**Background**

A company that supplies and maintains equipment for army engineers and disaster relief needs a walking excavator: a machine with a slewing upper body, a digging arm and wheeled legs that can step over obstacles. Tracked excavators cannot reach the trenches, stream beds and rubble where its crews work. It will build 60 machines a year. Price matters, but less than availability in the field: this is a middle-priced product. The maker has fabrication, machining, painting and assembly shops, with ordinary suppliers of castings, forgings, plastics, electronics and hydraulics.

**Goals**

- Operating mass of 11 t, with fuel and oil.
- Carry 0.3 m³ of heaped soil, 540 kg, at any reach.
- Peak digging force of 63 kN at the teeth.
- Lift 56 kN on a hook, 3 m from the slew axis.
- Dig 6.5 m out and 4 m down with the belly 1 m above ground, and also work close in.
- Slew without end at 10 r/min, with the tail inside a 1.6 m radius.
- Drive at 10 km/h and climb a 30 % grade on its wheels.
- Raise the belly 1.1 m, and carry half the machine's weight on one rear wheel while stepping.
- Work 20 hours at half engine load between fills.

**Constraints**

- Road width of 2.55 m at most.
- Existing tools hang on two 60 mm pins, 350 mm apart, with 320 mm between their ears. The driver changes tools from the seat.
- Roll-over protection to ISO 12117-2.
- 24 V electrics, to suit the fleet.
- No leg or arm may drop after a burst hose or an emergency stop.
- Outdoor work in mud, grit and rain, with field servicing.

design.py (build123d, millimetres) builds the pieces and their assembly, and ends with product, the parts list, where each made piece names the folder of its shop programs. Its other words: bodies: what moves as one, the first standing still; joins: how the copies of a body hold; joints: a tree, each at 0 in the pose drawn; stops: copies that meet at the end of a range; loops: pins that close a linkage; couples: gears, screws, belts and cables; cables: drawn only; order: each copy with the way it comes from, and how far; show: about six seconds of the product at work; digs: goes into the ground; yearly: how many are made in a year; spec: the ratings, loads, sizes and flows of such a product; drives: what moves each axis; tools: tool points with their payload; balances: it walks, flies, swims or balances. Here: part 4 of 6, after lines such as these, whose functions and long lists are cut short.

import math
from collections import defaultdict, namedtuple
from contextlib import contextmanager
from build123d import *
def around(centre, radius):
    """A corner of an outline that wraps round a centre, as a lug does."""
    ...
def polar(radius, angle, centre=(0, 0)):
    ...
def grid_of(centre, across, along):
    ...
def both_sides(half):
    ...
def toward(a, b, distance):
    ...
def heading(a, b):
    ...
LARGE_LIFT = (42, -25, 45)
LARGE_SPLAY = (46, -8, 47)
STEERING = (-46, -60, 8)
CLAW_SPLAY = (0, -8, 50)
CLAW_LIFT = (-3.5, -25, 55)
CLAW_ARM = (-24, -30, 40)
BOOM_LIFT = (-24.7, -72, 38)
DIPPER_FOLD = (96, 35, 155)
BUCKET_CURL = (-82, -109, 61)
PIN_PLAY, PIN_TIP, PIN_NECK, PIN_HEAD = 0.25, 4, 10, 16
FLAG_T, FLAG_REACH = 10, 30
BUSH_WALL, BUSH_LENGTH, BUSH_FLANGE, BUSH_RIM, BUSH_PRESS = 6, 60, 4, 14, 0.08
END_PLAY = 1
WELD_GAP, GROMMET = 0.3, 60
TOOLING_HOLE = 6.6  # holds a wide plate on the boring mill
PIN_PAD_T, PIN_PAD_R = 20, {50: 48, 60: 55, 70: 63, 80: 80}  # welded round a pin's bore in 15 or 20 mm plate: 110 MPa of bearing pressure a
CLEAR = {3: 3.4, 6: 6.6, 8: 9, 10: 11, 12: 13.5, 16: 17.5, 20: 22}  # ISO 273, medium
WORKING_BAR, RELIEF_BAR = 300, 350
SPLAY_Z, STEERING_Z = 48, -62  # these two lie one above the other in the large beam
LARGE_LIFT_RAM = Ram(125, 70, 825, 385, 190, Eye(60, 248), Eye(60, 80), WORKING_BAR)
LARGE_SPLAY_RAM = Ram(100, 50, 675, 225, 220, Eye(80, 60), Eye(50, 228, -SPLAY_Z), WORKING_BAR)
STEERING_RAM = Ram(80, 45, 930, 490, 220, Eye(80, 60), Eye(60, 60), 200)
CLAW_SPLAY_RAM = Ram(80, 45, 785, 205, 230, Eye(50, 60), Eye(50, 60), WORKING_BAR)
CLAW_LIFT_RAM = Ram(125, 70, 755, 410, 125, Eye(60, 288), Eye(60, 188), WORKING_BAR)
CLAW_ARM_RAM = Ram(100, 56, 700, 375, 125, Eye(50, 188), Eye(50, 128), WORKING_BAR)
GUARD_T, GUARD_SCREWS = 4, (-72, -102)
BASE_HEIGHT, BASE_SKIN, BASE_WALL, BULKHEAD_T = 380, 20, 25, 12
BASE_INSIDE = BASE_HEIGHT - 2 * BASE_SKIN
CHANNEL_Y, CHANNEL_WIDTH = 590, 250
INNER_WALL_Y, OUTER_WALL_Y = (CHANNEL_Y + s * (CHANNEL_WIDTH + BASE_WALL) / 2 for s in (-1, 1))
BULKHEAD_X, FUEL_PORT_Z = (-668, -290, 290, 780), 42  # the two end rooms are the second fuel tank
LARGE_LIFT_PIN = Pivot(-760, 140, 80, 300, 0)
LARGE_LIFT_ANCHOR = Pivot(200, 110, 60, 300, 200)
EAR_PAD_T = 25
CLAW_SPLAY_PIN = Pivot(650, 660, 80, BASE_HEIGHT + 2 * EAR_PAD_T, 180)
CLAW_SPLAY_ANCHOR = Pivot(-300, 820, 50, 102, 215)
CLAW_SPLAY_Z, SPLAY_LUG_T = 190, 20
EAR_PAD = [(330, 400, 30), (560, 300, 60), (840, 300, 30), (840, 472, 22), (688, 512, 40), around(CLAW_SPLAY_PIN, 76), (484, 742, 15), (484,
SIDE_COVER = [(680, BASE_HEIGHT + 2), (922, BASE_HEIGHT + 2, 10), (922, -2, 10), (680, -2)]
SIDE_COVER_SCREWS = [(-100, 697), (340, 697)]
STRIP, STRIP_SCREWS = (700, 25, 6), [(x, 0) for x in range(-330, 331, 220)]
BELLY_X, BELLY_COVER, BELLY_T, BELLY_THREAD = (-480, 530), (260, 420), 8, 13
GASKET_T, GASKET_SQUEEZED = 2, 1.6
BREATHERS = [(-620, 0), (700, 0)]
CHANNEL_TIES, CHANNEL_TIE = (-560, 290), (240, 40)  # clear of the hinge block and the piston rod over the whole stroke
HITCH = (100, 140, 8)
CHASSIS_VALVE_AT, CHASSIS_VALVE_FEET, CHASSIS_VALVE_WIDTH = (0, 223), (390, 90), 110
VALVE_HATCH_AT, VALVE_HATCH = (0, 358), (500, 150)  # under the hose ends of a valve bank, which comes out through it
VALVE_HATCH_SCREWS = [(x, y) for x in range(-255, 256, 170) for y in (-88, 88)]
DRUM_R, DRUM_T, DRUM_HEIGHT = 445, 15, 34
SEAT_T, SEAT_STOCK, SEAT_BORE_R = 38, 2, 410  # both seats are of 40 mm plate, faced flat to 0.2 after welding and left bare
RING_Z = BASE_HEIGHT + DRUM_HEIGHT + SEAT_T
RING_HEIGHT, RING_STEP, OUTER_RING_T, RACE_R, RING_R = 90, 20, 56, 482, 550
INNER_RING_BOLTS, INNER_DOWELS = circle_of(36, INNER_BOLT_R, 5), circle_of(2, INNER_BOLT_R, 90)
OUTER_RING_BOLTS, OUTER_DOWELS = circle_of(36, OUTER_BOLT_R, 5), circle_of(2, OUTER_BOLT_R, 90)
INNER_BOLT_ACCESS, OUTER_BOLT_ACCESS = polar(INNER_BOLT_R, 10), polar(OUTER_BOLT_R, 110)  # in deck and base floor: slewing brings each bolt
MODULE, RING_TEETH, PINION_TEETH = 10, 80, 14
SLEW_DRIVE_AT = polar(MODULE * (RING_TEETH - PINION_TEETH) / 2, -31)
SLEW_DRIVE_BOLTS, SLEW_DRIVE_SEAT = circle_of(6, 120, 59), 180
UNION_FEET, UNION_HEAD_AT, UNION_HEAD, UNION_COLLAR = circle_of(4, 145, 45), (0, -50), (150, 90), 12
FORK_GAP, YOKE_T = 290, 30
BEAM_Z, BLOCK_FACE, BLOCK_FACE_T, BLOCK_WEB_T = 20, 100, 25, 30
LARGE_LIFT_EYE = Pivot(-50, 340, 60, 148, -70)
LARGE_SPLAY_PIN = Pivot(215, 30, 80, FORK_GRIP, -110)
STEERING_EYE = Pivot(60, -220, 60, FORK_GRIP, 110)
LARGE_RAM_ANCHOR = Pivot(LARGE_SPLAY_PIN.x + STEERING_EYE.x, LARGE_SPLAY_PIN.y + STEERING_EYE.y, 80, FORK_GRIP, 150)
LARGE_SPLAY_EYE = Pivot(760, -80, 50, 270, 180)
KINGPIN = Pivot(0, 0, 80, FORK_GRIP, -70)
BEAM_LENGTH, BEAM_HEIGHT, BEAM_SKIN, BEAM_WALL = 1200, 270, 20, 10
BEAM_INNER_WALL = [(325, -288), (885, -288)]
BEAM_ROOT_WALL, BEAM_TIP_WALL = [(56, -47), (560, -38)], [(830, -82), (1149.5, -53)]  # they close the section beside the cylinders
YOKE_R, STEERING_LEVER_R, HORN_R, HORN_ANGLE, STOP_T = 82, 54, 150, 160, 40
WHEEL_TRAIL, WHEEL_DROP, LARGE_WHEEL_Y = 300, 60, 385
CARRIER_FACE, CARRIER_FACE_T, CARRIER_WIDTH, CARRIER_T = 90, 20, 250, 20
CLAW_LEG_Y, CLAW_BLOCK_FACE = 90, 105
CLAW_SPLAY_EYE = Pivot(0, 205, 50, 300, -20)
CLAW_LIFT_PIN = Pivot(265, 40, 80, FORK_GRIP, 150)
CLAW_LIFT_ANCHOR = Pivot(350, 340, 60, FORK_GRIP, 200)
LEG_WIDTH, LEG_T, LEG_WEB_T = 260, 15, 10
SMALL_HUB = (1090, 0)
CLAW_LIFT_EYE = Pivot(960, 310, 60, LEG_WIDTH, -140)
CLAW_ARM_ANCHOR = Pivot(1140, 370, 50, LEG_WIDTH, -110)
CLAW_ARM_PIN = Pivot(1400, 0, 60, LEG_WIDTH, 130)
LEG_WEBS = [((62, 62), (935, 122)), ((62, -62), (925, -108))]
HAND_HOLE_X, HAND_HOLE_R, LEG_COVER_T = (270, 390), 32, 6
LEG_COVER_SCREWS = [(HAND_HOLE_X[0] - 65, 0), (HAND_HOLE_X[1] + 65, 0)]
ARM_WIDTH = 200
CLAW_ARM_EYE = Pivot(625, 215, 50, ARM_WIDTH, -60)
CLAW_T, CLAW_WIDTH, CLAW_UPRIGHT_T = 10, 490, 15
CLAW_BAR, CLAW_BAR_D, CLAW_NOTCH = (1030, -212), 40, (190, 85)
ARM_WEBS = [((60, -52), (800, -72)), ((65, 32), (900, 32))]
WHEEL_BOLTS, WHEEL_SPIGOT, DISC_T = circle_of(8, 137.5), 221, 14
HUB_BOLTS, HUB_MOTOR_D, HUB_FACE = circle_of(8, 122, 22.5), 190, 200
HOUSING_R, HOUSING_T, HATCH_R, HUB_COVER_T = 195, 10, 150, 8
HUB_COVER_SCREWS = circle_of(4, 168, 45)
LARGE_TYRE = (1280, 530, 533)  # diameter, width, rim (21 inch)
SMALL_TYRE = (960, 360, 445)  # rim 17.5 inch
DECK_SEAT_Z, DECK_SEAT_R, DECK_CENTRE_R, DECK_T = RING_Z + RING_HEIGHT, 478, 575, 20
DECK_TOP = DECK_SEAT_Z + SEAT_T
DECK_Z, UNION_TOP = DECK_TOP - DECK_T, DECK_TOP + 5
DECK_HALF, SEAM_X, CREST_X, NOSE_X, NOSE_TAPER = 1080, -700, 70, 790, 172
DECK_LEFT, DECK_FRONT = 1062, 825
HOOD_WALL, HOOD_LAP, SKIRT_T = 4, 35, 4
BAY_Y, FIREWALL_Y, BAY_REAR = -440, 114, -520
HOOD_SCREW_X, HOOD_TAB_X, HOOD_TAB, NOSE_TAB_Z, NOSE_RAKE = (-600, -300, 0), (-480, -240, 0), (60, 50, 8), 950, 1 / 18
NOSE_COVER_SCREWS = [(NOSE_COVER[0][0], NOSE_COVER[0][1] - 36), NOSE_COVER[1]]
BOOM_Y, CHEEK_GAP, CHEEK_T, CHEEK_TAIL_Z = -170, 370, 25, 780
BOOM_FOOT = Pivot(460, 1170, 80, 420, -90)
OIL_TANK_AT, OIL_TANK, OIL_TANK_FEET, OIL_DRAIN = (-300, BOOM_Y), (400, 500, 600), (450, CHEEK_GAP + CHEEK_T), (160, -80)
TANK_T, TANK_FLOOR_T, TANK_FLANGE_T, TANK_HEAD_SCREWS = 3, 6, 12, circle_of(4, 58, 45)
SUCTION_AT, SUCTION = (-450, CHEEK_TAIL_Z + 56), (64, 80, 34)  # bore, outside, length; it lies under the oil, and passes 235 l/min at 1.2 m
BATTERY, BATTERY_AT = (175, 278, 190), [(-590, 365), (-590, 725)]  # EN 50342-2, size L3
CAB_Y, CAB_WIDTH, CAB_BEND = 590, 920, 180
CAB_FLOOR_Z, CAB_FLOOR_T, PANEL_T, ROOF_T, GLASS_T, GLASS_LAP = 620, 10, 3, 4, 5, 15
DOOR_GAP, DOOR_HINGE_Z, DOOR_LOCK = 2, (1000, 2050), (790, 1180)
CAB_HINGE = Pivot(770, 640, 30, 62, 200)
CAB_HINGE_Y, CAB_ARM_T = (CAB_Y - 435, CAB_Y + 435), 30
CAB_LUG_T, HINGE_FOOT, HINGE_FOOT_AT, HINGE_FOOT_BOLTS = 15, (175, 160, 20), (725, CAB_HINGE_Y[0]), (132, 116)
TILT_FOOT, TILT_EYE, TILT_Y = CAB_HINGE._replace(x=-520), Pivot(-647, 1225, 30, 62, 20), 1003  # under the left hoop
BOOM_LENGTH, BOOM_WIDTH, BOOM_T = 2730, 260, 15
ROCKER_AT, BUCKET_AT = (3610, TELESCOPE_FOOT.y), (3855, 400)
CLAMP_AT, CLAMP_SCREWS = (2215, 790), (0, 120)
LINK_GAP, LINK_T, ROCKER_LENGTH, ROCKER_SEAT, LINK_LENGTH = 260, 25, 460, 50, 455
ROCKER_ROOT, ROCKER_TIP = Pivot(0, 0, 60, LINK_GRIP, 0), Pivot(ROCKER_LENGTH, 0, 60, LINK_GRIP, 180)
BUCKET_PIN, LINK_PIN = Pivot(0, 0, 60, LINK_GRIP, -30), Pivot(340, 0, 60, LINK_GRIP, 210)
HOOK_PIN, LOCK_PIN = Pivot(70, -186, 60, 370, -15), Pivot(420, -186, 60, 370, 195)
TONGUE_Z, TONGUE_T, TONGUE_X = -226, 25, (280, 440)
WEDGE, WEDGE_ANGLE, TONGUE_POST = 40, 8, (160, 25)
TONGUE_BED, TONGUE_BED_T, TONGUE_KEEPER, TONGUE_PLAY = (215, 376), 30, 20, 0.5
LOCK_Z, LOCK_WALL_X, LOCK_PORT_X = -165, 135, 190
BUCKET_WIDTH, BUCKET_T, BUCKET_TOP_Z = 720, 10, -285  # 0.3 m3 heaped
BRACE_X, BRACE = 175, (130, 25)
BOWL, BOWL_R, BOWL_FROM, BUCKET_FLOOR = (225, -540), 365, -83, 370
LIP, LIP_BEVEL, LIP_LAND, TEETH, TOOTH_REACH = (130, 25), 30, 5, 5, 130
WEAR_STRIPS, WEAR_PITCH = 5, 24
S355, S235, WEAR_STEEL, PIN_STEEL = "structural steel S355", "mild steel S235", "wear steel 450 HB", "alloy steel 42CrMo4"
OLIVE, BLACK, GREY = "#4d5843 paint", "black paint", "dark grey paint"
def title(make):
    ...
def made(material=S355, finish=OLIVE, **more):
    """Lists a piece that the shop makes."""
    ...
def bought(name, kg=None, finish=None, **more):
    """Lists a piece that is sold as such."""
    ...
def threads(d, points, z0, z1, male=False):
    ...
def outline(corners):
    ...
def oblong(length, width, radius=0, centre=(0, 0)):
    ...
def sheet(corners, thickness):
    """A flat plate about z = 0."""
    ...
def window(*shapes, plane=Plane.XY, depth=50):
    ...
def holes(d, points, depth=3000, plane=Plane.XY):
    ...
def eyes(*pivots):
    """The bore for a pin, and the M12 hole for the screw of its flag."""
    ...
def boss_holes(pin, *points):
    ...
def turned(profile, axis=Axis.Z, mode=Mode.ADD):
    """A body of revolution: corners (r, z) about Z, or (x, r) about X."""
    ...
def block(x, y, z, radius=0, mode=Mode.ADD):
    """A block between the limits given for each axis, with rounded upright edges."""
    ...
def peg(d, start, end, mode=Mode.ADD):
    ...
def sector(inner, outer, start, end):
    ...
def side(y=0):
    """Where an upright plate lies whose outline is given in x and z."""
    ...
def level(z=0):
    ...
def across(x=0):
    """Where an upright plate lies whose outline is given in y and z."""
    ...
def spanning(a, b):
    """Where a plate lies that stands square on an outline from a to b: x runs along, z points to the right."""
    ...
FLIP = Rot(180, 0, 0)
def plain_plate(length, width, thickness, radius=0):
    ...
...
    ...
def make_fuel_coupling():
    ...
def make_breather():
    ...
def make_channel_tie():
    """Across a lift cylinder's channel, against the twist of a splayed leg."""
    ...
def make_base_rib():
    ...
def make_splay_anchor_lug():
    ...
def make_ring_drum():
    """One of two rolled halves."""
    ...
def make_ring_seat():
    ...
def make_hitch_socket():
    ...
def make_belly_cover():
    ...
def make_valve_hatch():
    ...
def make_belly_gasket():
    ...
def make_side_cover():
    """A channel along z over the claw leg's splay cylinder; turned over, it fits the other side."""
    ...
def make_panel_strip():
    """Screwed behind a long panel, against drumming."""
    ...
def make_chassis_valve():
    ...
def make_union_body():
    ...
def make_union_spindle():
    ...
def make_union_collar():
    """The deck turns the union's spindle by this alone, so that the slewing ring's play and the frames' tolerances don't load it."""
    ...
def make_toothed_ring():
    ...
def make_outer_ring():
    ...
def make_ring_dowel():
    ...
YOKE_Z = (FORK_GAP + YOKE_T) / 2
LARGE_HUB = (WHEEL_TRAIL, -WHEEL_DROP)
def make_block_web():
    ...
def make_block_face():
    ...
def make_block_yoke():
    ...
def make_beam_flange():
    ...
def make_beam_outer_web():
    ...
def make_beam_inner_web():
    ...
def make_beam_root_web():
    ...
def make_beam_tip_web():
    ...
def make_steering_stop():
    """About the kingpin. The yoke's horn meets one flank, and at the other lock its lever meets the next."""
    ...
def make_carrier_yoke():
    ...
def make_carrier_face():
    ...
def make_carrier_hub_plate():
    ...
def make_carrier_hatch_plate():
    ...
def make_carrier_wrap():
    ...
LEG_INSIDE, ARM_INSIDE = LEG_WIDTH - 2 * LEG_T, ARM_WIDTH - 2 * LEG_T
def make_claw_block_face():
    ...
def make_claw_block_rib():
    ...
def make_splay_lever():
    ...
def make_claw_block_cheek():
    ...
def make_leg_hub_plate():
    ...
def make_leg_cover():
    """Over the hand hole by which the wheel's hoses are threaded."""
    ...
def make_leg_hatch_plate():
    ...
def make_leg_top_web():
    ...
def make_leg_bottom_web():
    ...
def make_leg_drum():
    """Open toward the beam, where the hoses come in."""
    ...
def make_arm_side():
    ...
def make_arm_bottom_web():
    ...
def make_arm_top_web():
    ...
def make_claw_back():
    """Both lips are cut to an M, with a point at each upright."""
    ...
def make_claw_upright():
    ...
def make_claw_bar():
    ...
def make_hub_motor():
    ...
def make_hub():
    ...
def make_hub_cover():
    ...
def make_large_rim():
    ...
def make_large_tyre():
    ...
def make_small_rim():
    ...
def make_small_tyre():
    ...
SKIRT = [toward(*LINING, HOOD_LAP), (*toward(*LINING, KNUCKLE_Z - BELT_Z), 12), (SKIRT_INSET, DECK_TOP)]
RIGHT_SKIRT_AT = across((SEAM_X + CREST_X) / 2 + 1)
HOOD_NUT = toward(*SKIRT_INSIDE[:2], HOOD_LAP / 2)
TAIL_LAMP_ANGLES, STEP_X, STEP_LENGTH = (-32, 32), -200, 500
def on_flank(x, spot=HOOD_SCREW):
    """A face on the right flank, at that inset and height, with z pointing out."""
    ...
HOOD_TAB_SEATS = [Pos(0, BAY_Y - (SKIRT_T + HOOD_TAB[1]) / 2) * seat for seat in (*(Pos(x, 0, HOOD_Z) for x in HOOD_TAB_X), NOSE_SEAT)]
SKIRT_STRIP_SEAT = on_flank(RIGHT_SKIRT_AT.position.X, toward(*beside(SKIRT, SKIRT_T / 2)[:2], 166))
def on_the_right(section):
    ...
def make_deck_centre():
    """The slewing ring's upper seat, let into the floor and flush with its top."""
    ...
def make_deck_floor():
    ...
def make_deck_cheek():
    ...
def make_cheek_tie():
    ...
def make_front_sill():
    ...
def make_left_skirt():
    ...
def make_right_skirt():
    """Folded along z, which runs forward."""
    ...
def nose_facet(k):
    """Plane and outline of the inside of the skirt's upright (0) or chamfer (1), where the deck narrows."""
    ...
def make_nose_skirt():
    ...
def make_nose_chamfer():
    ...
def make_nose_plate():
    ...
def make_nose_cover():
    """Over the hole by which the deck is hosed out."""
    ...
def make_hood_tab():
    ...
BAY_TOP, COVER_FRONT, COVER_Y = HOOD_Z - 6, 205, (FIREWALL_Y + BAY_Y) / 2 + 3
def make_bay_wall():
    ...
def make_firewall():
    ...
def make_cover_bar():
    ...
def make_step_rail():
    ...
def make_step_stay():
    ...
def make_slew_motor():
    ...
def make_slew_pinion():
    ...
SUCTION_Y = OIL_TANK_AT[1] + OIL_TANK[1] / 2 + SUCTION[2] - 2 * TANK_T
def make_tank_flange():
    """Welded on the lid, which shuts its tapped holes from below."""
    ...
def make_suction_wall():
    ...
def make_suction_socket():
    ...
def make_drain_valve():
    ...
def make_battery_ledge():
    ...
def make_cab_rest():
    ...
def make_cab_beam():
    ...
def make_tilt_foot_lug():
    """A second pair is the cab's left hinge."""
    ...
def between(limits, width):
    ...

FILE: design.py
@bought("hose clamp for three hoses, DIN 3015", 0.4, "aluminium")
def make_hose_clamp():
    with BuildPart() as piece:
        block((-22, 22), (-74, 74), (0, 38), 4)
        for y in (-32, 0, 32):
            peg(26, (-22, y, 20), (22, y, 20), Mode.SUBTRACT)
        holes(CLEAR[10], grid_of((0, 0), *CLAMP_SCREWS))
    return piece.part


# ------------------------------------------------------------------ Linkage, coupler and bucket

LINK_PLATE_Y, LINK_PLATE_T, COUPLER_T, COUPLER_TOP_Z = 62, 20, 15, -97.5
ROCKER_SIDE = [around(ROCKER_ROOT, 55), (ROCKER_LENGTH / 2, -30, 600), around(ROCKER_TIP, 55), (ROCKER_LENGTH / 2, 30, 600)]


@made()
def make_rocker():
    with BuildPart() as piece:
        sheet(ROCKER_SIDE, LINK_T)
        eyes(ROCKER_ROOT, ROCKER_TIP)
    return piece.part


@made()
def make_second_rocker():
    with BuildPart() as piece:
        sheet(ROCKER_SIDE, LINK_T)
        holes(ROCKER_SEAT, [ROCKER_ROOT, ROCKER_TIP])
    return piece.part


@made()
def make_link_side():
    with BuildPart() as piece:
        sheet([around((0, 0), 70), (LINK_LENGTH / 2, -40, 600), around((LINK_LENGTH, 0), 70), (LINK_LENGTH / 2, 40, 600)], LINK_PLATE_T)
        boss_holes(60, (0, 0), (LINK_LENGTH, 0))
    return piece.part


@made()
def make_link_web():
    return plain_plate(280, 2 * LINK_PLATE_Y - LINK_PLATE_T, LINK_PLATE_T)


@made()
def make_lifting_hook():
    with BuildPart() as piece:
        sheet([(-110, 0), (108, 0), (108, 135, 75), (-80, 120, 75)], LINK_T)
        window([around((-25, 52), 24), around((35, 60), 34)])
    return piece.part


@made(WEAR_STEEL)
def make_coupler_side():
    jaw = HOOK_PIN.d / 2 + 0.1
    with BuildPart() as piece:
        sheet([around(BUCKET_PIN, 62), (-35, -110, 30), (50, -272, 20), (LOCK_PIN.x - 44, -272), (LOCK_PIN.x - 31, -205), (490, -205, 15), (490, -110, 40), around(LINK_PIN, 62)], LINK_T)
        window([around(HOOK_PIN, jaw), around((-100, HOOK_PIN.y), jaw)])
        window([around(LOCK_PIN, jaw), around((LOCK_PIN.x, -350), jaw)])
        eyes(BUCKET_PIN, LINK_PIN)
        holes(TOOLING_HOLE, [(150, -200), (320, -160), (170, 20)])
    return piece.part


@made()
def make_coupler_top():
    with BuildPart() as piece:
        sheet(between((40, 460), LINK_GAP), COUPLER_T)
        holes(GROMMET, [(LOCK_PORT_X, 0)])
    return piece.part


@made()
def make_coupler_wall():
    with BuildPart() as piece:
        sheet(oblong(LINK_GAP, 2 * (COUPLER_TOP_Z - COUPLER_T / 2 - LOCK_Z)), COUPLER_T)
        holes(10, grid_of((0, 0), 90, 0))
    return piece.part


@made(WEAR_STEEL)
def make_lock_tongue():
    """Its self-locking wedge lifts the bucket's rear pin into the jaws and takes up wear; it draws back 10 clear of the pin."""
    tip, top = (TONGUE_X[1] - TONGUE_X[0]) / 2, TONGUE_T / 2
    section = [(-tip, -top), (tip, -top), (tip, top - WEDGE * math.tan(math.radians(WEDGE_ANGLE))), (tip - WEDGE, top), (-tip, top)]
    with BuildPart() as piece:
        extrude(Plane.XZ * outline(section), amount=LINK_GAP / 2 - END_PLAY, both=True)
    return piece.part


@made(WEAR_STEEL)
def make_tongue_bed():
    return plain_plate(TONGUE_BED[1] - TONGUE_BED[0], LINK_GAP, TONGUE_BED_T)


@made()
def make_tongue_keeper():
    return plain_plate(TONGUE_BED[1] - TONGUE_BED[0], 2 * TONGUE_KEEPER, TONGUE_KEEPER)


@made()
def make_tongue_post():
    half, foot = TONGUE_POST[0] / 2, TONGUE_Z + TONGUE_T / 2 - LOCK_Z
    with BuildPart() as piece:
        sheet([(-half, foot), (half, foot), around((0, 0), 28)], TONGUE_POST[1])
        holes(CLEAR[12], [(0, 0)])
    return piece.part


LOCK_CYLINDER = "hydraulic cylinder 40/20 x 70, 350 bar, flange mounted, with lock valve and spring"
LOCK_FOOT_X, TONGUE_POST_X = LOCK_WALL_X + COUPLER_T / 2, 335


@bought(LOCK_CYLINDER, 1.6, BLACK)
def make_lock_barrel():
    with BuildPart() as piece:
        block((-58, 58), (-28, 28), (0, 10), 10)
        turned([(0, 10), (26, 10), (26, 130), (10.1, 130), (10.1, 110), (20, 110), (20, 20), (0, 20)])
        holes(CLEAR[10], grid_of((0, 0), 90, 0))
    return piece.part


@bought(LOCK_CYLINDER, 0.4, "chrome", threads=threads(12, [(0, 0)], TONGUE_POST_X - LOCK_FOOT_X, TONGUE_POST_X - LOCK_FOOT_X - 20))
def make_lock_rod():
    end = TONGUE_POST_X - LOCK_FOOT_X
    with BuildPart() as piece:
        turned([(0, 80), (19.9, 80), (19.9, 100), (10, 100), (10, end), (6, end), (6, end - 20), (0, end - 20)])
    return piece.part


BUCKET_INSIDE, BUCKET_TOP_T = BUCKET_WIDTH - 2 * BUCKET_T, 15
BOWL_TOP = BUCKET_TOP_Z - BUCKET_TOP_T / 2
BOWL_TO = math.degrees(math.asin((BOWL_TOP - BOWL[1]) / BOWL_R))


def on_floor(along, up=0):
    """A point of the bucket: ahead of the bowl, and above the underside of its floor."""
    return polar(along, BOWL_FROM - 90, polar(BOWL_R - up, BOWL_FROM, BOWL))


LIP_SECTION = [*oblong(*LIP)[:2], (LIP[0] / 2, LIP_LAND - LIP[1] / 2), (LIP[0] / 2 - (LIP[1] - LIP_LAND) / math.tan(math.radians(LIP_BEVEL)), LIP[1] / 2), oblong(*LIP)[3]]
LIP_FRONT = BUCKET_FLOOR + LIP[0]
BUCKET_MOUTH = [(120, BOWL_TOP), (75, -560, 500), on_floor(LIP_FRONT, 50)]


@made(WEAR_STEEL)
def make_bucket_shell():
    with BuildPart() as piece:
        extrude(Pos(*BOWL) * sector(BOWL_R - BUCKET_T, BOWL_R, BOWL_FROM, BOWL_TO), amount=BUCKET_INSIDE / 2, both=True)
        sheet([on_floor(0), on_floor(0, BUCKET_T), on_floor(BUCKET_FLOOR, BUCKET_T), on_floor(BUCKET_FLOOR)], BUCKET_INSIDE)
    return piece.part


@made()
def make_bucket_side():
    with BuildPart() as piece:
        sheet([*BUCKET_MOUTH, on_floor(LIP_FRONT, -8), around(BOWL, BOWL_R + 8), (512, BOWL_TOP)], BUCKET_T)
    return piece.part


@made()
def make_bucket_top():
    return plain_plate(410, BUCKET_WIDTH + 16, BUCKET_TOP_T, 5)


@made()
def make_bucket_brace():
    """Under the top plate: leads the ears' load out to the sides."""
    return plain_plate(BUCKET_INSIDE, *BRACE)


@made()
def make_bucket_ear():
    foot = BUCKET_TOP_Z + BUCKET_TOP_T / 2
    with BuildPart() as piece:
        sheet([(70, foot), (510, foot), around(LOCK_PIN, 58), around(HOOK_PIN, 58)], LINK_T)
        eyes(HOOK_PIN, LOCK_PIN)
    return piece.part


@made(WEAR_STEEL)
def make_bucket_lip():
    """Bevelled along its +x edge."""
    with BuildPart() as piece:
        extrude(Plane.XZ * outline(LIP_SECTION), amount=BUCKET_INSIDE / 2, both=True)
    return piece.part


@made(WEAR_STEEL)
def make_side_cutter():
    with BuildPart() as piece:
        sheet([(128, BOWL_TOP - 12), (83, -562, 500), on_floor(LIP_FRONT - 8, 46), on_floor(LIP_FRONT - 8, 4), on_floor(290, 4), (170, -600, 500), (235, BOWL_TOP - 12)], 12)
    return piece.part


@made(WEAR_STEEL)
def make_wear_strip():
    with BuildPart() as piece:
        extrude(sector(BOWL_R + 0.2, BOWL_R + 15.2, 1, WEAR_PITCH - 1), amount=BUCKET_INSIDE / 2 - 15, both=True)
    return piece.part


@made(WEAR_STEEL)
def make_wear_segment():
    with BuildPart() as piece:
        extrude(sector(170, BOWL_R - 4, 1.5, WEAR_PITCH - 1.5), amount=BUCKET_T / 2, both=True)
        holes(25, [polar(275, WEAR_PITCH / 2)])
    return piece.part


@bought("bucket tooth with weld-on adapter, size J200", 3.5, OLIVE, material="steel")
def make_tooth():
    """From the lip's lower front edge, pointing along x."""
    with BuildPart() as piece:
        sheet([(-70, 0), (-60, -12), (25, -20, 30), around((TOOTH_REACH, 0), TOOTH_NOSE_R), (10, 55, 30), (-95, 38), (-110, LIP[1]), (0, LIP[1]), (0, 0)], 60)
    return piece.part


# ------------------------------------------------------------------ Links and how they are put together

PLACES, BODIES = defaultdict(list), defaultdict(list)
JOINS, JOINTS, STOPS, LOOPS, DRIVES, CABLES = [], [], [], [], [], []
BENCHES = [[]]  # the order of assembly, and above it the groups that are being built aside
X, Y, Z = Vector(1, 0, 0), Vector(0, 1, 0), Vector(0, 0, 1)
SIDES, HANDS = (-1, 1), ("right", "left")

PINS = {
    (80, 300): make_large_lift_pin, (80, 360): make_dipper_pin, (80, 350): make_knuckle_pin, (80, 430): make_claw_splay_pin, (80, 420): make_boom_foot_pin,
    (70, 300): make_boom_ear_pin, (70, 360): make_dipper_eye_pin, (70, 420): make_boom_anchor_pin,
    (60, 148): make_lift_eye_pin, (60, 250): make_bracket_pin, (60, 260): make_claw_leg_pin, (60, 290): make_telescope_pin, (60, 300): make_lift_anchor_pin,
    (60, 310): make_linkage_pin, (60, 350): make_claw_anchor_pin, (60, 370): make_bucket_pin,
    (50, 102): make_splay_anchor_pin, (50, 300): make_splay_eye_pin, (50, 200): make_arm_eye_pin, (50, 260): make_arm_anchor_pin, (50, 270): make_beam_pin, (30, 62): make_cab_pin,
}
FLAGS = {30: make_flag_30, 50: make_flag_50, 60: make_flag_60, 70: make_flag_70, 80: make_flag_80}
BUSHES = {60: make_bush_60, 80: make_bush_80}
DIRT_SEALS = {60: make_dirt_seal_60, 80: make_dirt_seal_80}
PIN_PADS = {50: make_pin_pad_50, 60: make_pin_pad_60, 70: make_pin_pad_70, 80: make_pin_pad_80}


def pitched(at, angle, y=0):
    """The frame of a link that hangs on a level pin; a positive angle lowers it."""
    return Pos(at[0], y, at[1]) * Rot(0, angle, 0)


def swung(at, angle, z=0):
    return Pos(at[0], at[1], z) * Rot(0, 0, angle)


# Frames of the links in the base's frame: the right large leg, the left claw leg and the arm
LARGE_BLOCK_FRAME = Rot(0, 0, 180) * pitched((-LARGE_LIFT_PIN.x, LARGE_LIFT_PIN.y), LARGE_LIFT[0], CHANNEL_Y)
BEAM_FRAME = LARGE_BLOCK_FRAME * swung(LARGE_SPLAY_PIN, LARGE_SPLAY[0], BEAM_Z)
CARRIER_FRAME = BEAM_FRAME * swung((BEAM_LENGTH, 0), STEERING[0])
CLAW_BLOCK_FRAME = swung(CLAW_SPLAY_PIN, CLAW_SPLAY[0])
LEG_FRAME = CLAW_BLOCK_FRAME * pitched(CLAW_LIFT_PIN, CLAW_LIFT[0], CLAW_LEG_Y)
ARM_FRAME = LEG_FRAME * pitched(CLAW_ARM_PIN, CLAW_ARM[0])
BOOM_FRAME = pitched(BOOM_FOOT, BOOM_LIFT[0], BOOM_Y)
DIPPER_FRAME = BOOM_FRAME * pitched((BOOM_LENGTH, 0), DIPPER_FOLD[0])
BUCKET_FRAME = DIPPER_FRAME * pitched(BUCKET_AT, BUCKET_CURL[0])
CRANK_AT = polar(LINK_PIN.x, -BUCKET_CURL[0], BUCKET_AT)
DIAGONAL = math.dist(ROCKER_AT, CRANK_AT)
ROCKER_ANGLE = heading(ROCKER_AT, CRANK_AT) + math.degrees(math.acos((ROCKER_LENGTH**2 + DIAGONAL**2 - LINK_LENGTH**2) / (2 * ROCKER_LENGTH * DIAGONAL)))
ELBOW_AT = polar(ROCKER_LENGTH, ROCKER_ANGLE, ROCKER_AT)
ROCKER_FRAME = DIPPER_FRAME * pitched(ROCKER_AT, -ROCKER_ANGLE)
LINK_FRAME = DIPPER_FRAME * pitched(ELBOW_AT, -heading(ELBOW_AT, CRANK_AT))

AXLE = (CARRIER_FRAME * side() * Pos(*LARGE_HUB)).position
TOOTH_TIP = polar(BUCKET_FLOOR + LIP[0] + TOOTH_REACH, BOWL_FROM - 90, polar(BOWL_R, BOWL_FROM, BOWL))
TOOTH_NOSE_R = 5
STRIDE = (BUCKET_FRAME * side() * Pos(*TOOTH_TIP)).position - AXLE
PITCH = -math.degrees(math.asin((LARGE_TYRE[0] / 2 - TOOTH_NOSE_R) / math.hypot(STRIDE.X, STRIDE.Z)) + math.atan2(STRIDE.Z, STRIDE.X))
STANCE = Pos(0, 0, LARGE_TYRE[0] / 2 - AXLE.rotate(Axis.Y, -PITCH).Z) * Rot(0, -PITCH, 0)


def normal(place):
    return Plane(place).z_dir


def off(face, travel, beyond=()):
    """A way out: square to a face, and on round whatever stands there."""
    return [normal(face) * travel, *beyond] if beyond else normal(face) * travel

class Link:
    """A body and its frame. A mirrored link takes the same pieces, turned over, to the machine's other side."""

    def __init__(self, name, frame=Pos(), mirrored=False):
        self.name, self.frame, self.mirrored = name, frame, mirrored

    def at(self, *point):
        p = (self.frame * Pos(Vector(*point))).position
        return (STANCE * Pos(p.X, -p.Y if self.mirrored else p.Y, p.Z)).position

    def way(self, direction):
        return (self.at(direction) - self.at(0, 0, 0)).normalized()

    def copy(self, make, place, even="z", **joins):
        """One more copy. even: the piece's own axis across which it is symmetric."""
        plane = Plane(place)
        over = -1 if self.mirrored and even == "z" else 1
        PLACES[make].append(Plane(self.at(plane.origin), self.way(plane.x_dir), self.way(plane.z_dir) * over).location)
        name = f"{title(make)}-{len(PLACES[make])}"
        BODIES[self.name].append(name)
        for kind, others in joins.items():
            JOINS.extend([name, other, kind] for other in ([others] if isinstance(others, str) else others))
        return name

    def step(self, names, way):
        """way: where the copies come from; a list is a path from their place outward."""
        if way is None:
            BENCHES[-1].append({"put": names})
        elif isinstance(way, list):
            BENCHES[-1].append({"put": names, "path": [self.way(move) * move.length for move in way]})
        else:
            BENCHES[-1].append({"put": names, "from": self.way(way), "travel": way.length if way.length > 2 else 100})

    def put(self, make, place=Pos(), way=None, even="z", **joins):
        name = self.copy(make, place, even, **joins)
        self.step([name], way)
        return name

    @contextmanager
    def aside(self, group, way=None):
        BENCHES.append([])
        yield
        steps = BENCHES.pop()
        BENCHES[-1].append({"group": group, "steps": steps})
        self.step(["@" + group], way)

    def screws(self, make, face, points, travel=60, beyond=()):
        self.step([self.copy(make, face * Pos(p[0], p[1]), "y") for p in points], off(face, travel, beyond))

    def nuts(self, d, face, points, plate, beyond=()):
        """Weld nuts on a face of thin sheet."""
        make = make_weld_nut_6 if d == 6 else make_weld_nut_8
        self.step([self.copy(make, face * Pos(p[0], p[1]), weld=plate) for p in points], off(face, 20, beyond))

    def unit(self, make, face, screw, feet, foot=10, travel=300, beyond=()):
        """A bought unit, screwed down by its feet."""
        name = self.put(make, face, off(face, travel, beyond), "y")
        self.screws(screw, face * level(foot), feet, min(travel, 80), beyond)
        return name

    def sleeves(self, make, plane, pivot, eye, gap, plates, way):
        """The two sleeves in a fork, welded to the plates on the plane's -z and +z side."""
        for s, plate in zip(SIDES, plates):
            self.put(make, plane * Pos(pivot.x, pivot.y, s * (gap - sleeve_length(eye, gap)) / 2), way, weld=plate)

    def bushes(self, d, plane, at, gap, *bosses):
        for turn, seat in zip((FLIP, Pos()), bosses * 2):
            face = plane * Pos(at[0], at[1]) * turn * level(gap / 2 - END_PLAY - BUSH_FLANGE)
            liner = self.put(BUSHES[d], face, normal(face) * 70, "y", press=seat)
            self.put(DIRT_SEALS[d], face * level((BUSH_FLANGE + END_PLAY) / 2), normal(face) * 20, press=liner)

    def pads(self, pivot, face, plates):
        """Round a pin, on the right and the left plate. face: how far from the link's middle they are welded on."""
        out = 1 if pivot.d >= 70 else -1  # the larger pins' pads lie outside their forks
        for s, plate in zip(SIDES, plates):
            self.put(PIN_PADS[pivot.d], side(s * (face + out * PIN_PAD_T / 2)) * swung(pivot, pivot.flag), Y * s if out > 0 else Z * 150, weld=plate)

    def pin(self, plane, pivot, turn=Pos(), beyond=(), make=None, to_tip=()):
        """A pin with its welded flag goes in from the plane's +z side, and one screw holds it. to_tip: the way of a nipple that lies inside the frame."""
        face = plane * Pos(pivot.x, pivot.y) * Rot(0, 0, pivot.flag) * turn * level(pivot.grip / 2)
        make = make or PINS[pivot.d, pivot.grip]
        with self.aside(f"{title(make)} {len(PLACES[make]) + 1}", off(face, pivot.grip + 10, beyond)):
            shaft = self.put(make, face, even="y")
            self.put(FLAGS[pivot.d], face * level(FLAG_T / 2), normal(face) * 30, weld=shaft)
        self.screws(make_bolt_12x25, face * level(FLAG_T), [(pivot.d / 2 + FLAG_REACH, 0)], 35, beyond)
        tip = pivot.grip + (0 if make is make_rocker_pin else PIN_TIP)
        for end, way, _ in zip((level(PIN_HEAD), level(-tip) * FLIP), ((), to_tip), GREASED.get(make, ())):
            self.screws(make_grease_nipple, face * end, [(0, 0)], 20, way)

    def joint(self, name, on, axis, travel=None, kind="hinge", at=(0, 0, 0), **more):
        """travel: as drawn, least and most."""
        hand = -1 if self.mirrored and kind == "hinge" else 1
        limits = {"range": [travel[1] - travel[0], travel[2] - travel[0]]} if travel else {}
        JOINTS.append({"name": name, "type": kind, "on": on.name, "moves": self.name, "at": self.at(at), "axis": self.way(axis) * hand, **limits, **more})


def fit_ram(joint, ram, makes, anchor, eye, way, lever, speed, turn=Pos()):
    """A cylinder that drives a hinge. anchor, eye: link, plane and pivot; lever: its longest arm about that hinge."""
    (fixed, plane, foot), (moving, eye_plane, tip) = anchor, eye
    start, end = (fixed.frame * plane * Pos(foot.x, foot.y)).position, (moving.frame * eye_plane * Pos(tip.x, tip.y)).position
    axis = normal(fixed.frame * plane * turn)
    tube = Link(f"{joint} barrel", Plane(start, end - start, axis).location, fixed.mirrored)
    piston = Link(f"{joint} rod", Plane(end, end - start, axis).location, fixed.mirrored)
    pair = [tube.copy(makes[0], Pos()), piston.copy(makes[1], Pos(), "y" if ram.head.offset else "z")]
    tube.step(pair, way)
    tube.joint(f"{joint} anchor", fixed, Z)
    piston.joint(f"{joint} stroke", tube, X, kind="slide")
    LOOPS.append({"between": [piston.name, moving.name], "at": piston.at(0, 0, 0), "axis": piston.way(Z)})
    # The ratings are for pushing on the longest lever; pulling gives two thirds (the telescope 75 kN), and the brake is the lock valve
    torque = lambda bar: round(bar / 10 * math.pi * ram.bore**2 / 4 * lever / 1000, -2)
    DRIVES.append({"joint": joint, "by": pair, "rated": torque(ram.bar), "peak": torque(ram.bar * RELIEF_BAR / WORKING_BAR), "speed": speed, "brake": True})
    return tube, piston


def fit_guard(piston, make, ram):
    piston.put(make, Plane((-52 - (ram.closed - 235) / 2, 0, 0), -Z if not piston.mirrored else Z, X).location, Y, "y")
    piston.screws(make_bolt_10x20, Plane((0, guard_height(ram) + GUARD_T, 0), X, Y).location, [(x, 0) for x in GUARD_SCREWS])


def fit_strip(link, panel):
    """panel: the middle of its sheet, with z pointing out."""
    link.put(make_panel_strip, panel * level(-(SKIRT_T + STRIP[2]) / 2), -normal(panel) * 20)
    link.screws(make_bolt_6x16, panel * level(SKIRT_T / 2), STRIP_SCREWS)


def fit_wheel(name, link, centre, width, makes, size, offset):
    """Hub drive, cover and wheel on a housing of that width. offset: from the hub's seat to the tyre's middle."""
    seat, hatch = side(width / 2) * Pos(*centre) * FLIP, side(-width / 2) * Pos(*centre)
    wheel = Link(name, link.frame * seat, link.mirrored)
    pair = [link.copy(make_hub_motor, seat, "y"), wheel.copy(make_hub, Pos(), "y")]
    link.step(pair, Y * 200)
    plate = CARRIER_T if size == LARGE_TYRE else LEG_T
    link.screws(make_bolt_16x40, side(width / 2 - plate) * Pos(*centre), HUB_BOLTS, 300)
    link.put(make_hub_cover, hatch * level(HUB_COVER_T / 2), -Y * 20)
    link.screws(make_bolt_10x20, hatch * level(HUB_COVER_T), HUB_COVER_SCREWS, 30)
    wheel.step([wheel.copy(make, level(offset), "y") for make in makes], Z * 400)
    wheel.screws(make_bolt_20x40, level(HUB_FACE + DISC_T), WHEEL_BOLTS)
    wheel.joint(name, link, Z)
    DRIVES.append({"joint": name, "by": pair, "rated": 6000, "peak": 8000, "speed": round(math.degrees(10e6 / 3600 / (size[0] / 2))), "brake": True})  # 10 km/h


RAMS = {}
BASE = Link("base")


def build_base():
    middle = Pos(0, BASE_HEIGHT / 2)
    floor = BASE.put(make_base_floor, level(BASE_SKIN / 2))
    inner = [BASE.put(make_inner_wall, side(s * INNER_WALL_Y), Z, weld=floor) for s in SIDES]
    bulkheads = [BASE.put(make_bulkhead, across(x) * middle, Z * 400, weld=[floor, *inner]) for x in BULKHEAD_X]
    outer = [BASE.put(make_outer_wall, side(s * OUTER_WALL_Y), Z, weld=floor) for s in SIDES]
    for s, near, far in zip(SIDES, inner, outer):
        for x in CHANNEL_TIES:
            BASE.put(make_channel_tie, across(x) * Pos(s * CHANNEL_Y, BASE_SKIN + CHANNEL_TIE[0] / 2), Z * 350, weld=[floor, near, far])
        for t in SIDES:
            Link("base", mirrored=s < 0).put(make_splay_anchor_lug, level(CLAW_SPLAY_Z + t * (CLAW_SPLAY_ANCHOR.grip - SPLAY_LUG_T) / 2), Y, weld=far)
        BASE.put(make_base_rib, side(s * 170) * Pos(BULKHEAD_X[-1] + BULKHEAD_T / 2 + 25, 0) * middle, X, weld=[floor, bulkheads[-1]])
    BASE.put(make_hitch_socket, across(BULKHEAD_X[0] - (BULKHEAD_T + HITCH[1]) / 2) * Pos(0, 110), -X, weld=bulkheads[0])
    top = BASE.put(make_base_top, level(BASE_HEIGHT - BASE_SKIN / 2), Z, weld=inner + outer + bulkheads)
    for s in SIDES:
        for skin, z, way in ((floor, -EAR_PAD_T / 2, -Z), (top, BASE_HEIGHT + EAR_PAD_T / 2, Z)):
            Link("base", mirrored=s < 0).put(make_ear_pad, level(z), way, weld=skin)
    drums = [BASE.put(make_ring_drum, level(BASE_HEIGHT + DRUM_HEIGHT / 2) * Rot(0, 0, a), Z, weld=top) for a in (0, 180)]
    BASE.put(make_ring_seat, level(RING_Z - SEAT_T / 2), Z, weld=drums)
    for x in BELLY_X:
        under = Pos(x, 0) * FLIP
        BASE.put(make_belly_gasket, under * level(GASKET_T / 2), -Z)
        BASE.put(make_belly_cover, under * level(GASKET_SQUEEZED + BELLY_T / 2), -Z)
        BASE.screws(make_bolt_10x20, under * level(GASKET_SQUEEZED + BELLY_T), BELLY_SCREWS)
    BASE.screws(make_breather, level(BASE_HEIGHT), BREATHERS)
    for x, turn in zip(BULKHEAD_X, (FLIP, Pos()) * 2):
        BASE.screws(make_fuel_coupling, across(x) * Pos(0, FUEL_PORT_Z) * turn * level(BULKHEAD_T / 2), [(0, 0)], 200, [Z * 500])
    for x, y in both_sides([CHASSIS_VALVE_AT]):
        BASE.unit(make_chassis_valve, Pos(x, y, BASE_SKIN), make_bolt_12x25, grid_of((0, 0), *CHASSIS_VALVE_FEET), travel=500)
    BASE.step([BASE.copy(make_union_body, level(BASE_SKIN)), DECK.copy(make_union_spindle, level(BASE_SKIN))], Z * 500)
    BASE.screws(make_bolt_12x25, level(BASE_SKIN + 10), UNION_FEET, 600)
    for at in both_sides([VALVE_HATCH_AT]):
        BASE.put(make_valve_hatch, Pos(*at, -BELLY_T / 2), -Z)
        BASE.screws(make_bolt_10x20, Pos(*at, -BELLY_T) * FLIP, VALVE_HATCH_SCREWS)


def build_large_leg(hand):
    mirrored = hand == "left"
    base = Link("base", mirrored=mirrored)
    hinge_block, beam, carrier = (Link(f"{hand} {name}", frame, mirrored) for name, frame in (("large block", LARGE_BLOCK_FRAME), ("large beam", BEAM_FRAME), ("carrier", CARRIER_FRAME)))
    channel = side(-CHANNEL_Y)

    RAMS[hand, "large lift"] = fit_ram(f"{hand} large lift", LARGE_LIFT_RAM, (make_large_lift_barrel, make_large_lift_rod), (base, channel, LARGE_LIFT_ANCHOR), (hinge_block, side(), LARGE_LIFT_EYE), [Y * 35, X * 1300], 340, 12, FLIP)
    base.pin(channel, LARGE_LIFT_ANCHOR, to_tip=[Z * 200, Y * 350, Z * 400])
    with hinge_block.aside(hinge_block.name, X * 300):
        face = hinge_block.put(make_block_face, across(BLOCK_FACE + BLOCK_FACE_T / 2) * Pos(0, BEAM_Z))
        yokes = [hinge_block.put(make_block_yoke, level(BEAM_Z + s * YOKE_Z), Z * s, weld=face) for s in SIDES]
        for s, yoke, make, z in zip(SIDES, yokes, (make_lower_anchor_sleeve, make_upper_anchor_sleeve), (STEERING_Z, SPLAY_Z)):
            hinge_block.put(make, Pos(*LARGE_RAM_ANCHOR[:2], BEAM_Z + s * (FORK_GAP - sleeve_length(STEERING_RAM.foot, FORK_GAP, -s * z)) / 2), X, weld=yoke)
        webs = [hinge_block.put(make_block_web, side(s * (LARGE_LIFT_EYE.grip - BLOCK_WEB_T) / 2), -X, weld=[face, *yokes]) for s in SIDES]
        hub = hinge_block.put(make_lift_boss, side(), Y * 250, weld=webs)
        hinge_block.bushes(80, side(), (0, 0), CHANNEL_WIDTH, hub)
    base.pin(channel, LARGE_LIFT_PIN)
    hinge_block.joint(f"{hand} large lift", base, Y, LARGE_LIFT)
    hinge_block.pin(side(), LARGE_LIFT_EYE, FLIP)

    RAMS[hand, "large splay"] = fit_ram(f"{hand} large splay", LARGE_SPLAY_RAM, (make_large_splay_barrel, make_large_splay_rod), (hinge_block, level(BEAM_Z + SPLAY_Z), LARGE_RAM_ANCHOR), (beam, level(SPLAY_Z), LARGE_SPLAY_EYE), X * 1300, 225, 10)
    hinge_block.put(make_eye_spacer, Pos(*LARGE_RAM_ANCHOR[:2], BEAM_Z + (SPLAY_Z + STEERING_Z) / 2), -Y)
    RAMS[hand, "steering"] = fit_ram(f"{hand} steering", STEERING_RAM, (make_steering_barrel, make_steering_rod), (hinge_block, level(BEAM_Z + STEERING_Z), LARGE_RAM_ANCHOR), (carrier, level(STEERING_Z), STEERING_EYE), X * 1300, 225, 15)
    hinge_block.pin(level(BEAM_Z), LARGE_RAM_ANCHOR, make=make_ram_anchor_pin)
    with beam.aside(beam.name, Vector(1300, 57, 0)):  # it slides over both cylinders
        bottom = beam.put(make_beam_flange, level((BEAM_SKIN - BEAM_HEIGHT) / 2))
        webs = [beam.put(make_beam_outer_web, Pos(), Z, weld=bottom)]
        for make, ends in ((make_beam_inner_web, BEAM_INNER_WALL), (make_beam_root_web, BEAM_ROOT_WALL), (make_beam_tip_web, BEAM_TIP_WALL)):
            webs.append(beam.put(make, spanning(*ends), Z, weld=bottom))
        top = beam.put(make_beam_flange, level((BEAM_HEIGHT - BEAM_SKIN) / 2), Z, weld=webs)
        for s, flange in zip(SIDES, (bottom, top)):
            stop = beam.put(make_steering_stop, Pos(BEAM_LENGTH, 0, s * (BEAM_HEIGHT + STOP_T) / 2), Z * s, weld=flange)
        hubs = {x: beam.put(make_knuckle_boss, Pos(x, 0), Z * 300, weld=[bottom, top, webs[0], web]) for x, web in zip((0, BEAM_LENGTH), webs[2:])}
        for x, hub in hubs.items():
            beam.bushes(80, level(), (x, 0), FORK_GAP, hub)
    hinge_block.pin(level(BEAM_Z), LARGE_SPLAY_PIN)
    beam.joint(f"{hand} large splay", hinge_block, Z, LARGE_SPLAY)
    beam.pin(level(), LARGE_SPLAY_EYE)

    with carrier.aside(carrier.name, X * 300):
        face = carrier.put(make_carrier_face, across(CARRIER_FACE + CARRIER_FACE_T / 2))
        wrap = carrier.put(make_carrier_wrap, side() * Pos(*LARGE_HUB), X, weld=face)
        for s, make in zip(SIDES, (make_carrier_hatch_plate, make_carrier_hub_plate)):
            carrier.put(make, side(s * (CARRIER_WIDTH - CARRIER_T) / 2), Y * s, weld=[face, wrap])
        for s, make in zip(SIDES, (make_short_yoke_sleeve, make_long_yoke_sleeve)):
            yoke = carrier.put(make_carrier_yoke, level(s * YOKE_Z), -X, weld=face)
            carrier.put(make, Pos(*STEERING_EYE[:2], s * (FORK_GAP - sleeve_length(STEERING_RAM.head, FORK_GAP, -s * STEERING_Z)) / 2), -Y, weld=yoke)
    carrier.pin(level(), KINGPIN)
    carrier.pin(level(), STEERING_EYE)
    carrier.joint(f"{hand} steering", beam, Z, STEERING)
    STOPS.extend({"joint": f"{hand} steering", "at": lock - STEERING[0], "between": [yoke, stop]} for lock in STEERING[1:])
    fit_wheel(f"{hand} large wheel", carrier, LARGE_HUB, CARRIER_WIDTH, (make_large_rim, make_large_tyre), LARGE_TYRE, LARGE_WHEEL_Y - CARRIER_WIDTH / 2)
    return base, hinge_block, beam, carrier


def build_claw_leg(hand):
    mirrored = hand == "right"
    base = Link("base", mirrored=mirrored)
    hinge_block, leg, arm = (Link(f"{hand} {name}", frame, mirrored) for name, frame in (("claw block", CLAW_BLOCK_FRAME), ("claw beam", LEG_FRAME), ("claw", ARM_FRAME)))
    middle, fork = level(BASE_HEIGHT / 2), side(CLAW_LEG_Y)

    with hinge_block.aside(hinge_block.name, X * 300):
        hub = hinge_block.put(make_splay_boss, middle)
        ribs = [hinge_block.put(make_claw_block_rib, middle * level(s * (CLAW_SPLAY_EYE.grip - YOKE_T) / 2), Z * s, weld=hub) for s in SIDES]
        face = hinge_block.put(make_claw_block_face, across(CLAW_BLOCK_FACE - YOKE_T / 2) * Pos(CLAW_LEG_Y, BASE_HEIGHT / 2), X, weld=ribs)
        for s in SIDES:
            hinge_block.put(make_splay_lever, level(CLAW_SPLAY_Z + s * (CLAW_SPLAY_ANCHOR.grip - SPLAY_LUG_T) / 2), Y * 250, weld=face)
        cheeks = [hinge_block.put(make_claw_block_cheek, fork * level(s * YOKE_Z), X, weld=face) for s in SIDES]
        hinge_block.bushes(80, middle, (0, 0), BASE_INSIDE, hub)
    base.pin(middle, CLAW_SPLAY_PIN)
    hinge_block.joint(f"{hand} claw splay", base, Z, CLAW_SPLAY, at=(0, 0, BASE_HEIGHT / 2))
    RAMS[hand, "claw splay"] = fit_ram(f"{hand} claw splay", CLAW_SPLAY_RAM, (make_claw_splay_barrel, make_claw_splay_rod), (base, level(CLAW_SPLAY_Z), CLAW_SPLAY_ANCHOR), (hinge_block, level(CLAW_SPLAY_Z), CLAW_SPLAY_EYE), Y * 200, 205, 10)
    base.pin(level(CLAW_SPLAY_Z), CLAW_SPLAY_ANCHOR)
    hinge_block.pin(level(CLAW_SPLAY_Z), CLAW_SPLAY_EYE)
    with base.aside(f"{hand} side cover", Y * 300):
        base.put(make_side_cover, across() * Pos(0, BASE_HEIGHT / 2), even="y")
        fit_strip(base, side(SIDE_COVER[1][0]) * Pos(0, BASE_HEIGHT / 2) * FLIP)
    base.screws(make_bolt_10x20, level(BASE_HEIGHT + SKIRT_T), SIDE_COVER_SCREWS)
    base.screws(make_bolt_10x20, level(-SKIRT_T) * FLIP, [(x, -y) for x, y in SIDE_COVER_SCREWS])

    with leg.aside(leg.name, X * 300):
        outer = leg.put(make_leg_hub_plate, side((LEG_WIDTH - LEG_T) / 2))
        webs = [leg.put(make, side() * spanning(*ends), -Y, weld=outer) for make, ends in zip((make_leg_top_web, make_leg_bottom_web), LEG_WEBS)]
        webs.append(leg.put(make_leg_drum, side() * Pos(*SMALL_HUB), -Y * 250, weld=outer))
        inner = leg.put(make_leg_hatch_plate, side((LEG_T - LEG_WIDTH) / 2), -Y, weld=webs)
        hub = leg.put(make_knuckle_boss, side(), Y * 300, weld=[outer, inner])
        for pivot in (CLAW_LIFT_EYE, CLAW_ARM_ANCHOR):
            leg.pads(pivot, LEG_INSIDE / 2, (inner, outer))
        leg.bushes(80, side(), (0, 0), FORK_GAP, hub)
        leg.put(make_leg_cover, side(LEG_WIDTH / 2 + LEG_COVER_T / 2), Y)
        leg.screws(make_bolt_10x16, side(LEG_WIDTH / 2 + LEG_COVER_T) * FLIP, LEG_COVER_SCREWS)
    hinge_block.pin(fork, CLAW_LIFT_PIN, FLIP)
    leg.joint(f"{hand} claw lift", hinge_block, Y, CLAW_LIFT)
    RAMS[hand, "claw lift"] = fit_ram(f"{hand} claw lift", CLAW_LIFT_RAM, (make_claw_lift_barrel, make_claw_lift_rod), (hinge_block, fork, CLAW_LIFT_ANCHOR), (leg, side(), CLAW_LIFT_EYE), Y * 300, 310, 12)
    hinge_block.pin(fork, CLAW_LIFT_ANCHOR, FLIP)
    leg.pin(side(), CLAW_LIFT_EYE)

    with arm.aside(arm.name, X * 300):
        back = arm.put(make_claw_back, side())
        uprights = [arm.put(make_claw_upright, side(s * (CLAW_WIDTH / 2 - 20)), Vector(100, 0, -130), weld=back) for s in (0, -1, 1)]
        arm.put(make_claw_bar, side() * Pos(*CLAW_BAR), Y * 500, weld=uprights)
        outer = arm.put(make_arm_side, side((ARM_WIDTH - LEG_T) / 2), Vector(-100, 0, 100), weld=back)
        webs = [arm.put(make, side() * spanning(*ends), -Y * 400, weld=outer) for make, ends in zip((make_arm_bottom_web, make_arm_top_web), ARM_WEBS)]
        inner = arm.put(make_arm_side, side((LEG_T - ARM_WIDTH) / 2), -Y * 200, weld=[back, *webs])
        hub = arm.put(make_arm_boss, side(), Y * 250, weld=[outer, inner])
        arm.pads(CLAW_ARM_EYE, ARM_INSIDE / 2, (inner, outer))
        arm.bushes(60, side(), (0, 0), LEG_INSIDE, hub)
    leg.pin(side(), CLAW_ARM_PIN)
    arm.joint(f"{hand} claw arm", leg, Y, CLAW_ARM)
    RAMS[hand, "claw arm"] = fit_ram(f"{hand} claw arm", CLAW_ARM_RAM, (make_claw_arm_barrel, make_claw_arm_rod), (leg, side(), CLAW_ARM_ANCHOR), (arm, side(), CLAW_ARM_EYE), Y * 300, 410, 20)
    leg.pin(side(), CLAW_ARM_ANCHOR)
    arm.pin(side(), CLAW_ARM_EYE)
    fit_guard(RAMS[hand, "claw lift"][1], make_lift_guard, CLAW_LIFT_RAM)
    fit_guard(RAMS[hand, "claw arm"][1], make_arm_guard, CLAW_ARM_RAM)
    fit_wheel(f"{hand} small wheel", leg, SMALL_HUB, LEG_WIDTH, (make_small_rim, make_small_tyre), SMALL_TYRE, HUB_FACE)
    return base, hinge_block, leg, arm


DECK, PINION, CAB = Link("deck"), Link("slew pinion", Pos(*SLEW_DRIVE_AT, DECK_TOP)), Link("cab")
DOOR, LATCH = Link("door"), Link("latch bolt", side(CAB_Y + CAB_WIDTH / 2 + DOOR_GAP + ROOF_T) * Pos(*DOOR_LOCK) * FLIP)


def build_tank(name, at, z, size, feet, filler, makes):
    floor, *angles, lid, head = makes
    place, top = Pos(*at, z), size[2] + 2 * TANK_FLOOR_T
    with DECK.aside(name, Z * 1000):
        bottom = DECK.put(floor, place * level(TANK_FLOOR_T / 2))
        walls = []
        for make, turn, way in zip(angles, (0, 180), (X + Y, -X - Y)):
            walls.append(DECK.put(make, place * level(top / 2) * Rot(0, 0, turn), way, weld=[bottom, *walls]))
        cover, neck = DECK.put(lid, place * level(top - TANK_FLOOR_T / 2), Z, weld=walls), Pos(*filler, z + top)
        DECK.put(make_tank_flange, neck * level(TANK_FLANGE_T / 2), Z, weld=cover)
        if make_suction_wall in angles:
            DECK.put(make_suction_socket, side(SUCTION_Y - SUCTION[2] / 2) * Pos(*SUCTION_AT), Y, weld=walls[0])
            DECK.screws(make_drain_valve, place * Pos(*OIL_DRAIN) * FLIP, [(0, 0)])
        DECK.unit(head, neck * level(TANK_FLANGE_T), make_bolt_8x20, TANK_HEAD_SCREWS, travel=560)
    DECK.screws(make_bolt_12x20, place * level(TANK_FLOOR_T), grid_of((0, 0), *feet), 25)

def build_deck():
    mesh = heading((0, 0), SLEW_DRIVE_AT)
    BASE.step([BASE.copy(make_ring_dowel, Pos(*at, RING_Z), press="Ring seat-1") for at in INNER_DOWELS], Z)
    BASE.step([BASE.copy(make_toothed_ring, level(RING_Z)), DECK.copy(make_outer_ring, level(RING_Z))], Z * 200)
    BASE.screws(make_ring_screw, level(DECK_SEAT_Z - RING_STEP), INNER_RING_BOLTS, 120)
    with DECK.aside("deck frame", Z * 200):
        floor = DECK.put(make_deck_floor, level(DECK_Z + DECK_T / 2))
        centre = DECK.put(make_deck_centre, level(DECK_TOP - SEAT_T / 2), Z, weld=floor)
        cheeks = [DECK.put(make_deck_cheek, side(BOOM_Y) * level(s * (CHEEK_GAP + CHEEK_T) / 2), Z, weld=[floor, centre]) for s in SIDES]
        DECK.put(make_cheek_tie, across(540) * Pos(BOOM_Y, DECK_TOP + 150), Z * 700, weld=[floor, centre, *cheeks])
        for s in SIDES:
            DECK.put(make_tilt_foot_lug, side(TILT_Y + s * (TILT_FOOT.grip - CAB_LUG_T) / 2), Z, weld=floor)
            DECK.put(make_tilt_foot_lug, side(CAB_HINGE_Y[1] + s * (CAB_HINGE.grip - CAB_LUG_T) / 2) * Pos(CAB_HINGE.x - TILT_FOOT.x, 0), Z, weld=floor)
            for x, y in BATTERY_AT:
                DECK.put(make_battery_ledge, across(x + s * (BATTERY[0] / 2 + 3.2)) * Pos(y, DECK_TOP + 15), Z, weld=floor)
        DECK.put(make_front_sill, across(DECK_FRONT - 6) * Pos((DECK_LEFT + BOOM_Y + CHEEK_GAP / 2 + CHEEK_T + 60) / 2, DECK_TOP + 20), Z, weld=floor)
        beams = [DECK.put(make, level((DECK_TOP + CAB_FLOOR_Z) / 2), Z, weld=[floor, centre]) for make in (make_cab_rest, make_cab_beam)]
        DECK.put(make_left_skirt, side(DECK_LEFT + 3), Y, weld=[floor, *beams])
        walls = [DECK.put(make_bay_wall, side(BAY_Y), Z, weld=[floor, centre]), DECK.put(make_firewall, side(FIREWALL_Y), Z, weld=centre)]
        DECK.put(make_cover_bar, level(BAY_TOP - 6), Z, weld=walls)
        DECK.step([DECK.copy(make_hood_tab, seat * level(-HOOD_WALL - HOOD_TAB[2] / 2), weld=walls[0]) for seat in HOOD_TAB_SEATS], -Y)
        skirt = DECK.put(make_right_skirt, RIGHT_SKIRT_AT, -Y, weld=floor)
        DECK.nuts(8, on_flank(0, HOOD_NUT) * FLIP, [(x, 0) for x in HOOD_SCREW_X], skirt)
        chamfered = DECK.put(make_nose_chamfer, nose_facet(1)[0], X, weld=[floor, skirt])
        upright = DECK.put(make_nose_skirt, nose_facet(0)[0], X, weld=[chamfered, skirt])
        DECK.put(make_nose_plate, across(NOSE_X - SKIRT_T / 2), X, weld=[floor, upright, walls[0]])
        low, knuckle = on_the_right(SKIRT)[:0:-1]
        step = across(STEP_X) * spanning(toward(low, knuckle, 190), low)
        stay = DECK.put(make_step_stay, step * side(), -Y - Z, weld=skirt)
        DECK.put(make_step_rail, step * Rot(0, 0, 90) * side(), -Y - Z, weld=[skirt, stay])
        fit_strip(DECK, SKIRT_STRIP_SEAT)
        DECK.put(make_nose_cover, across(NOSE_X + PANEL_T / 2), X)
        DECK.screws(make_bolt_6x16, across(NOSE_X + PANEL_T), NOSE_COVER_SCREWS)
    DECK.step([DECK.copy(make_ring_dowel, Pos(*at, DECK_SEAT_Z), press=centre) for at in OUTER_DOWELS], Z)
    quarters = defaultdict(list)
    for x, y in OUTER_RING_BOLTS:  # each is slid in under the ring, and tightened from below through the base floor
        s = math.copysign(1, y)
        out = ((0, s),) if abs(x) < EAR_PAD[0][0] else ((-1, 0),) if x < 0 else ((1, -0.45 * s), (1, 0))
        quarters[out].append(DECK.copy(make_bolt_16x90, Pos(x, y, DECK_SEAT_Z - OUTER_RING_T) * FLIP))
    for out, names in quarters.items():
        DECK.step(names, [-Z * 91, *(Vector(move) * 300 for move in out)])
    DECK.put(make_union_collar, level(DECK_TOP - DECK_T / 2), Z, press=[centre, "Union spindle-1"])
    DECK.screws(make_bolt_20x30, level(DECK_TOP), [INNER_BOLT_ACCESS])
    pair = [DECK.copy(make_slew_motor, PINION.frame), PINION.copy(make_slew_pinion, Rot(0, 0, mesh - mesh * RING_TEETH / PINION_TEETH))]
    DECK.step(pair, [Z * 130, X * 70, Z * 900])
    DECK.screws(make_bolt_16x40, PINION.frame * level(20), SLEW_DRIVE_BOLTS)
    DECK.joint("slew", BASE, Z, at=(0, 0, DECK_SEAT_Z - 35))
    PINION.joint("slew pinion", DECK, Z)
    DRIVES.append({"joint": "slew", "by": pair, "rated": 40000, "peak": 48000, "speed": 60, "brake": True})
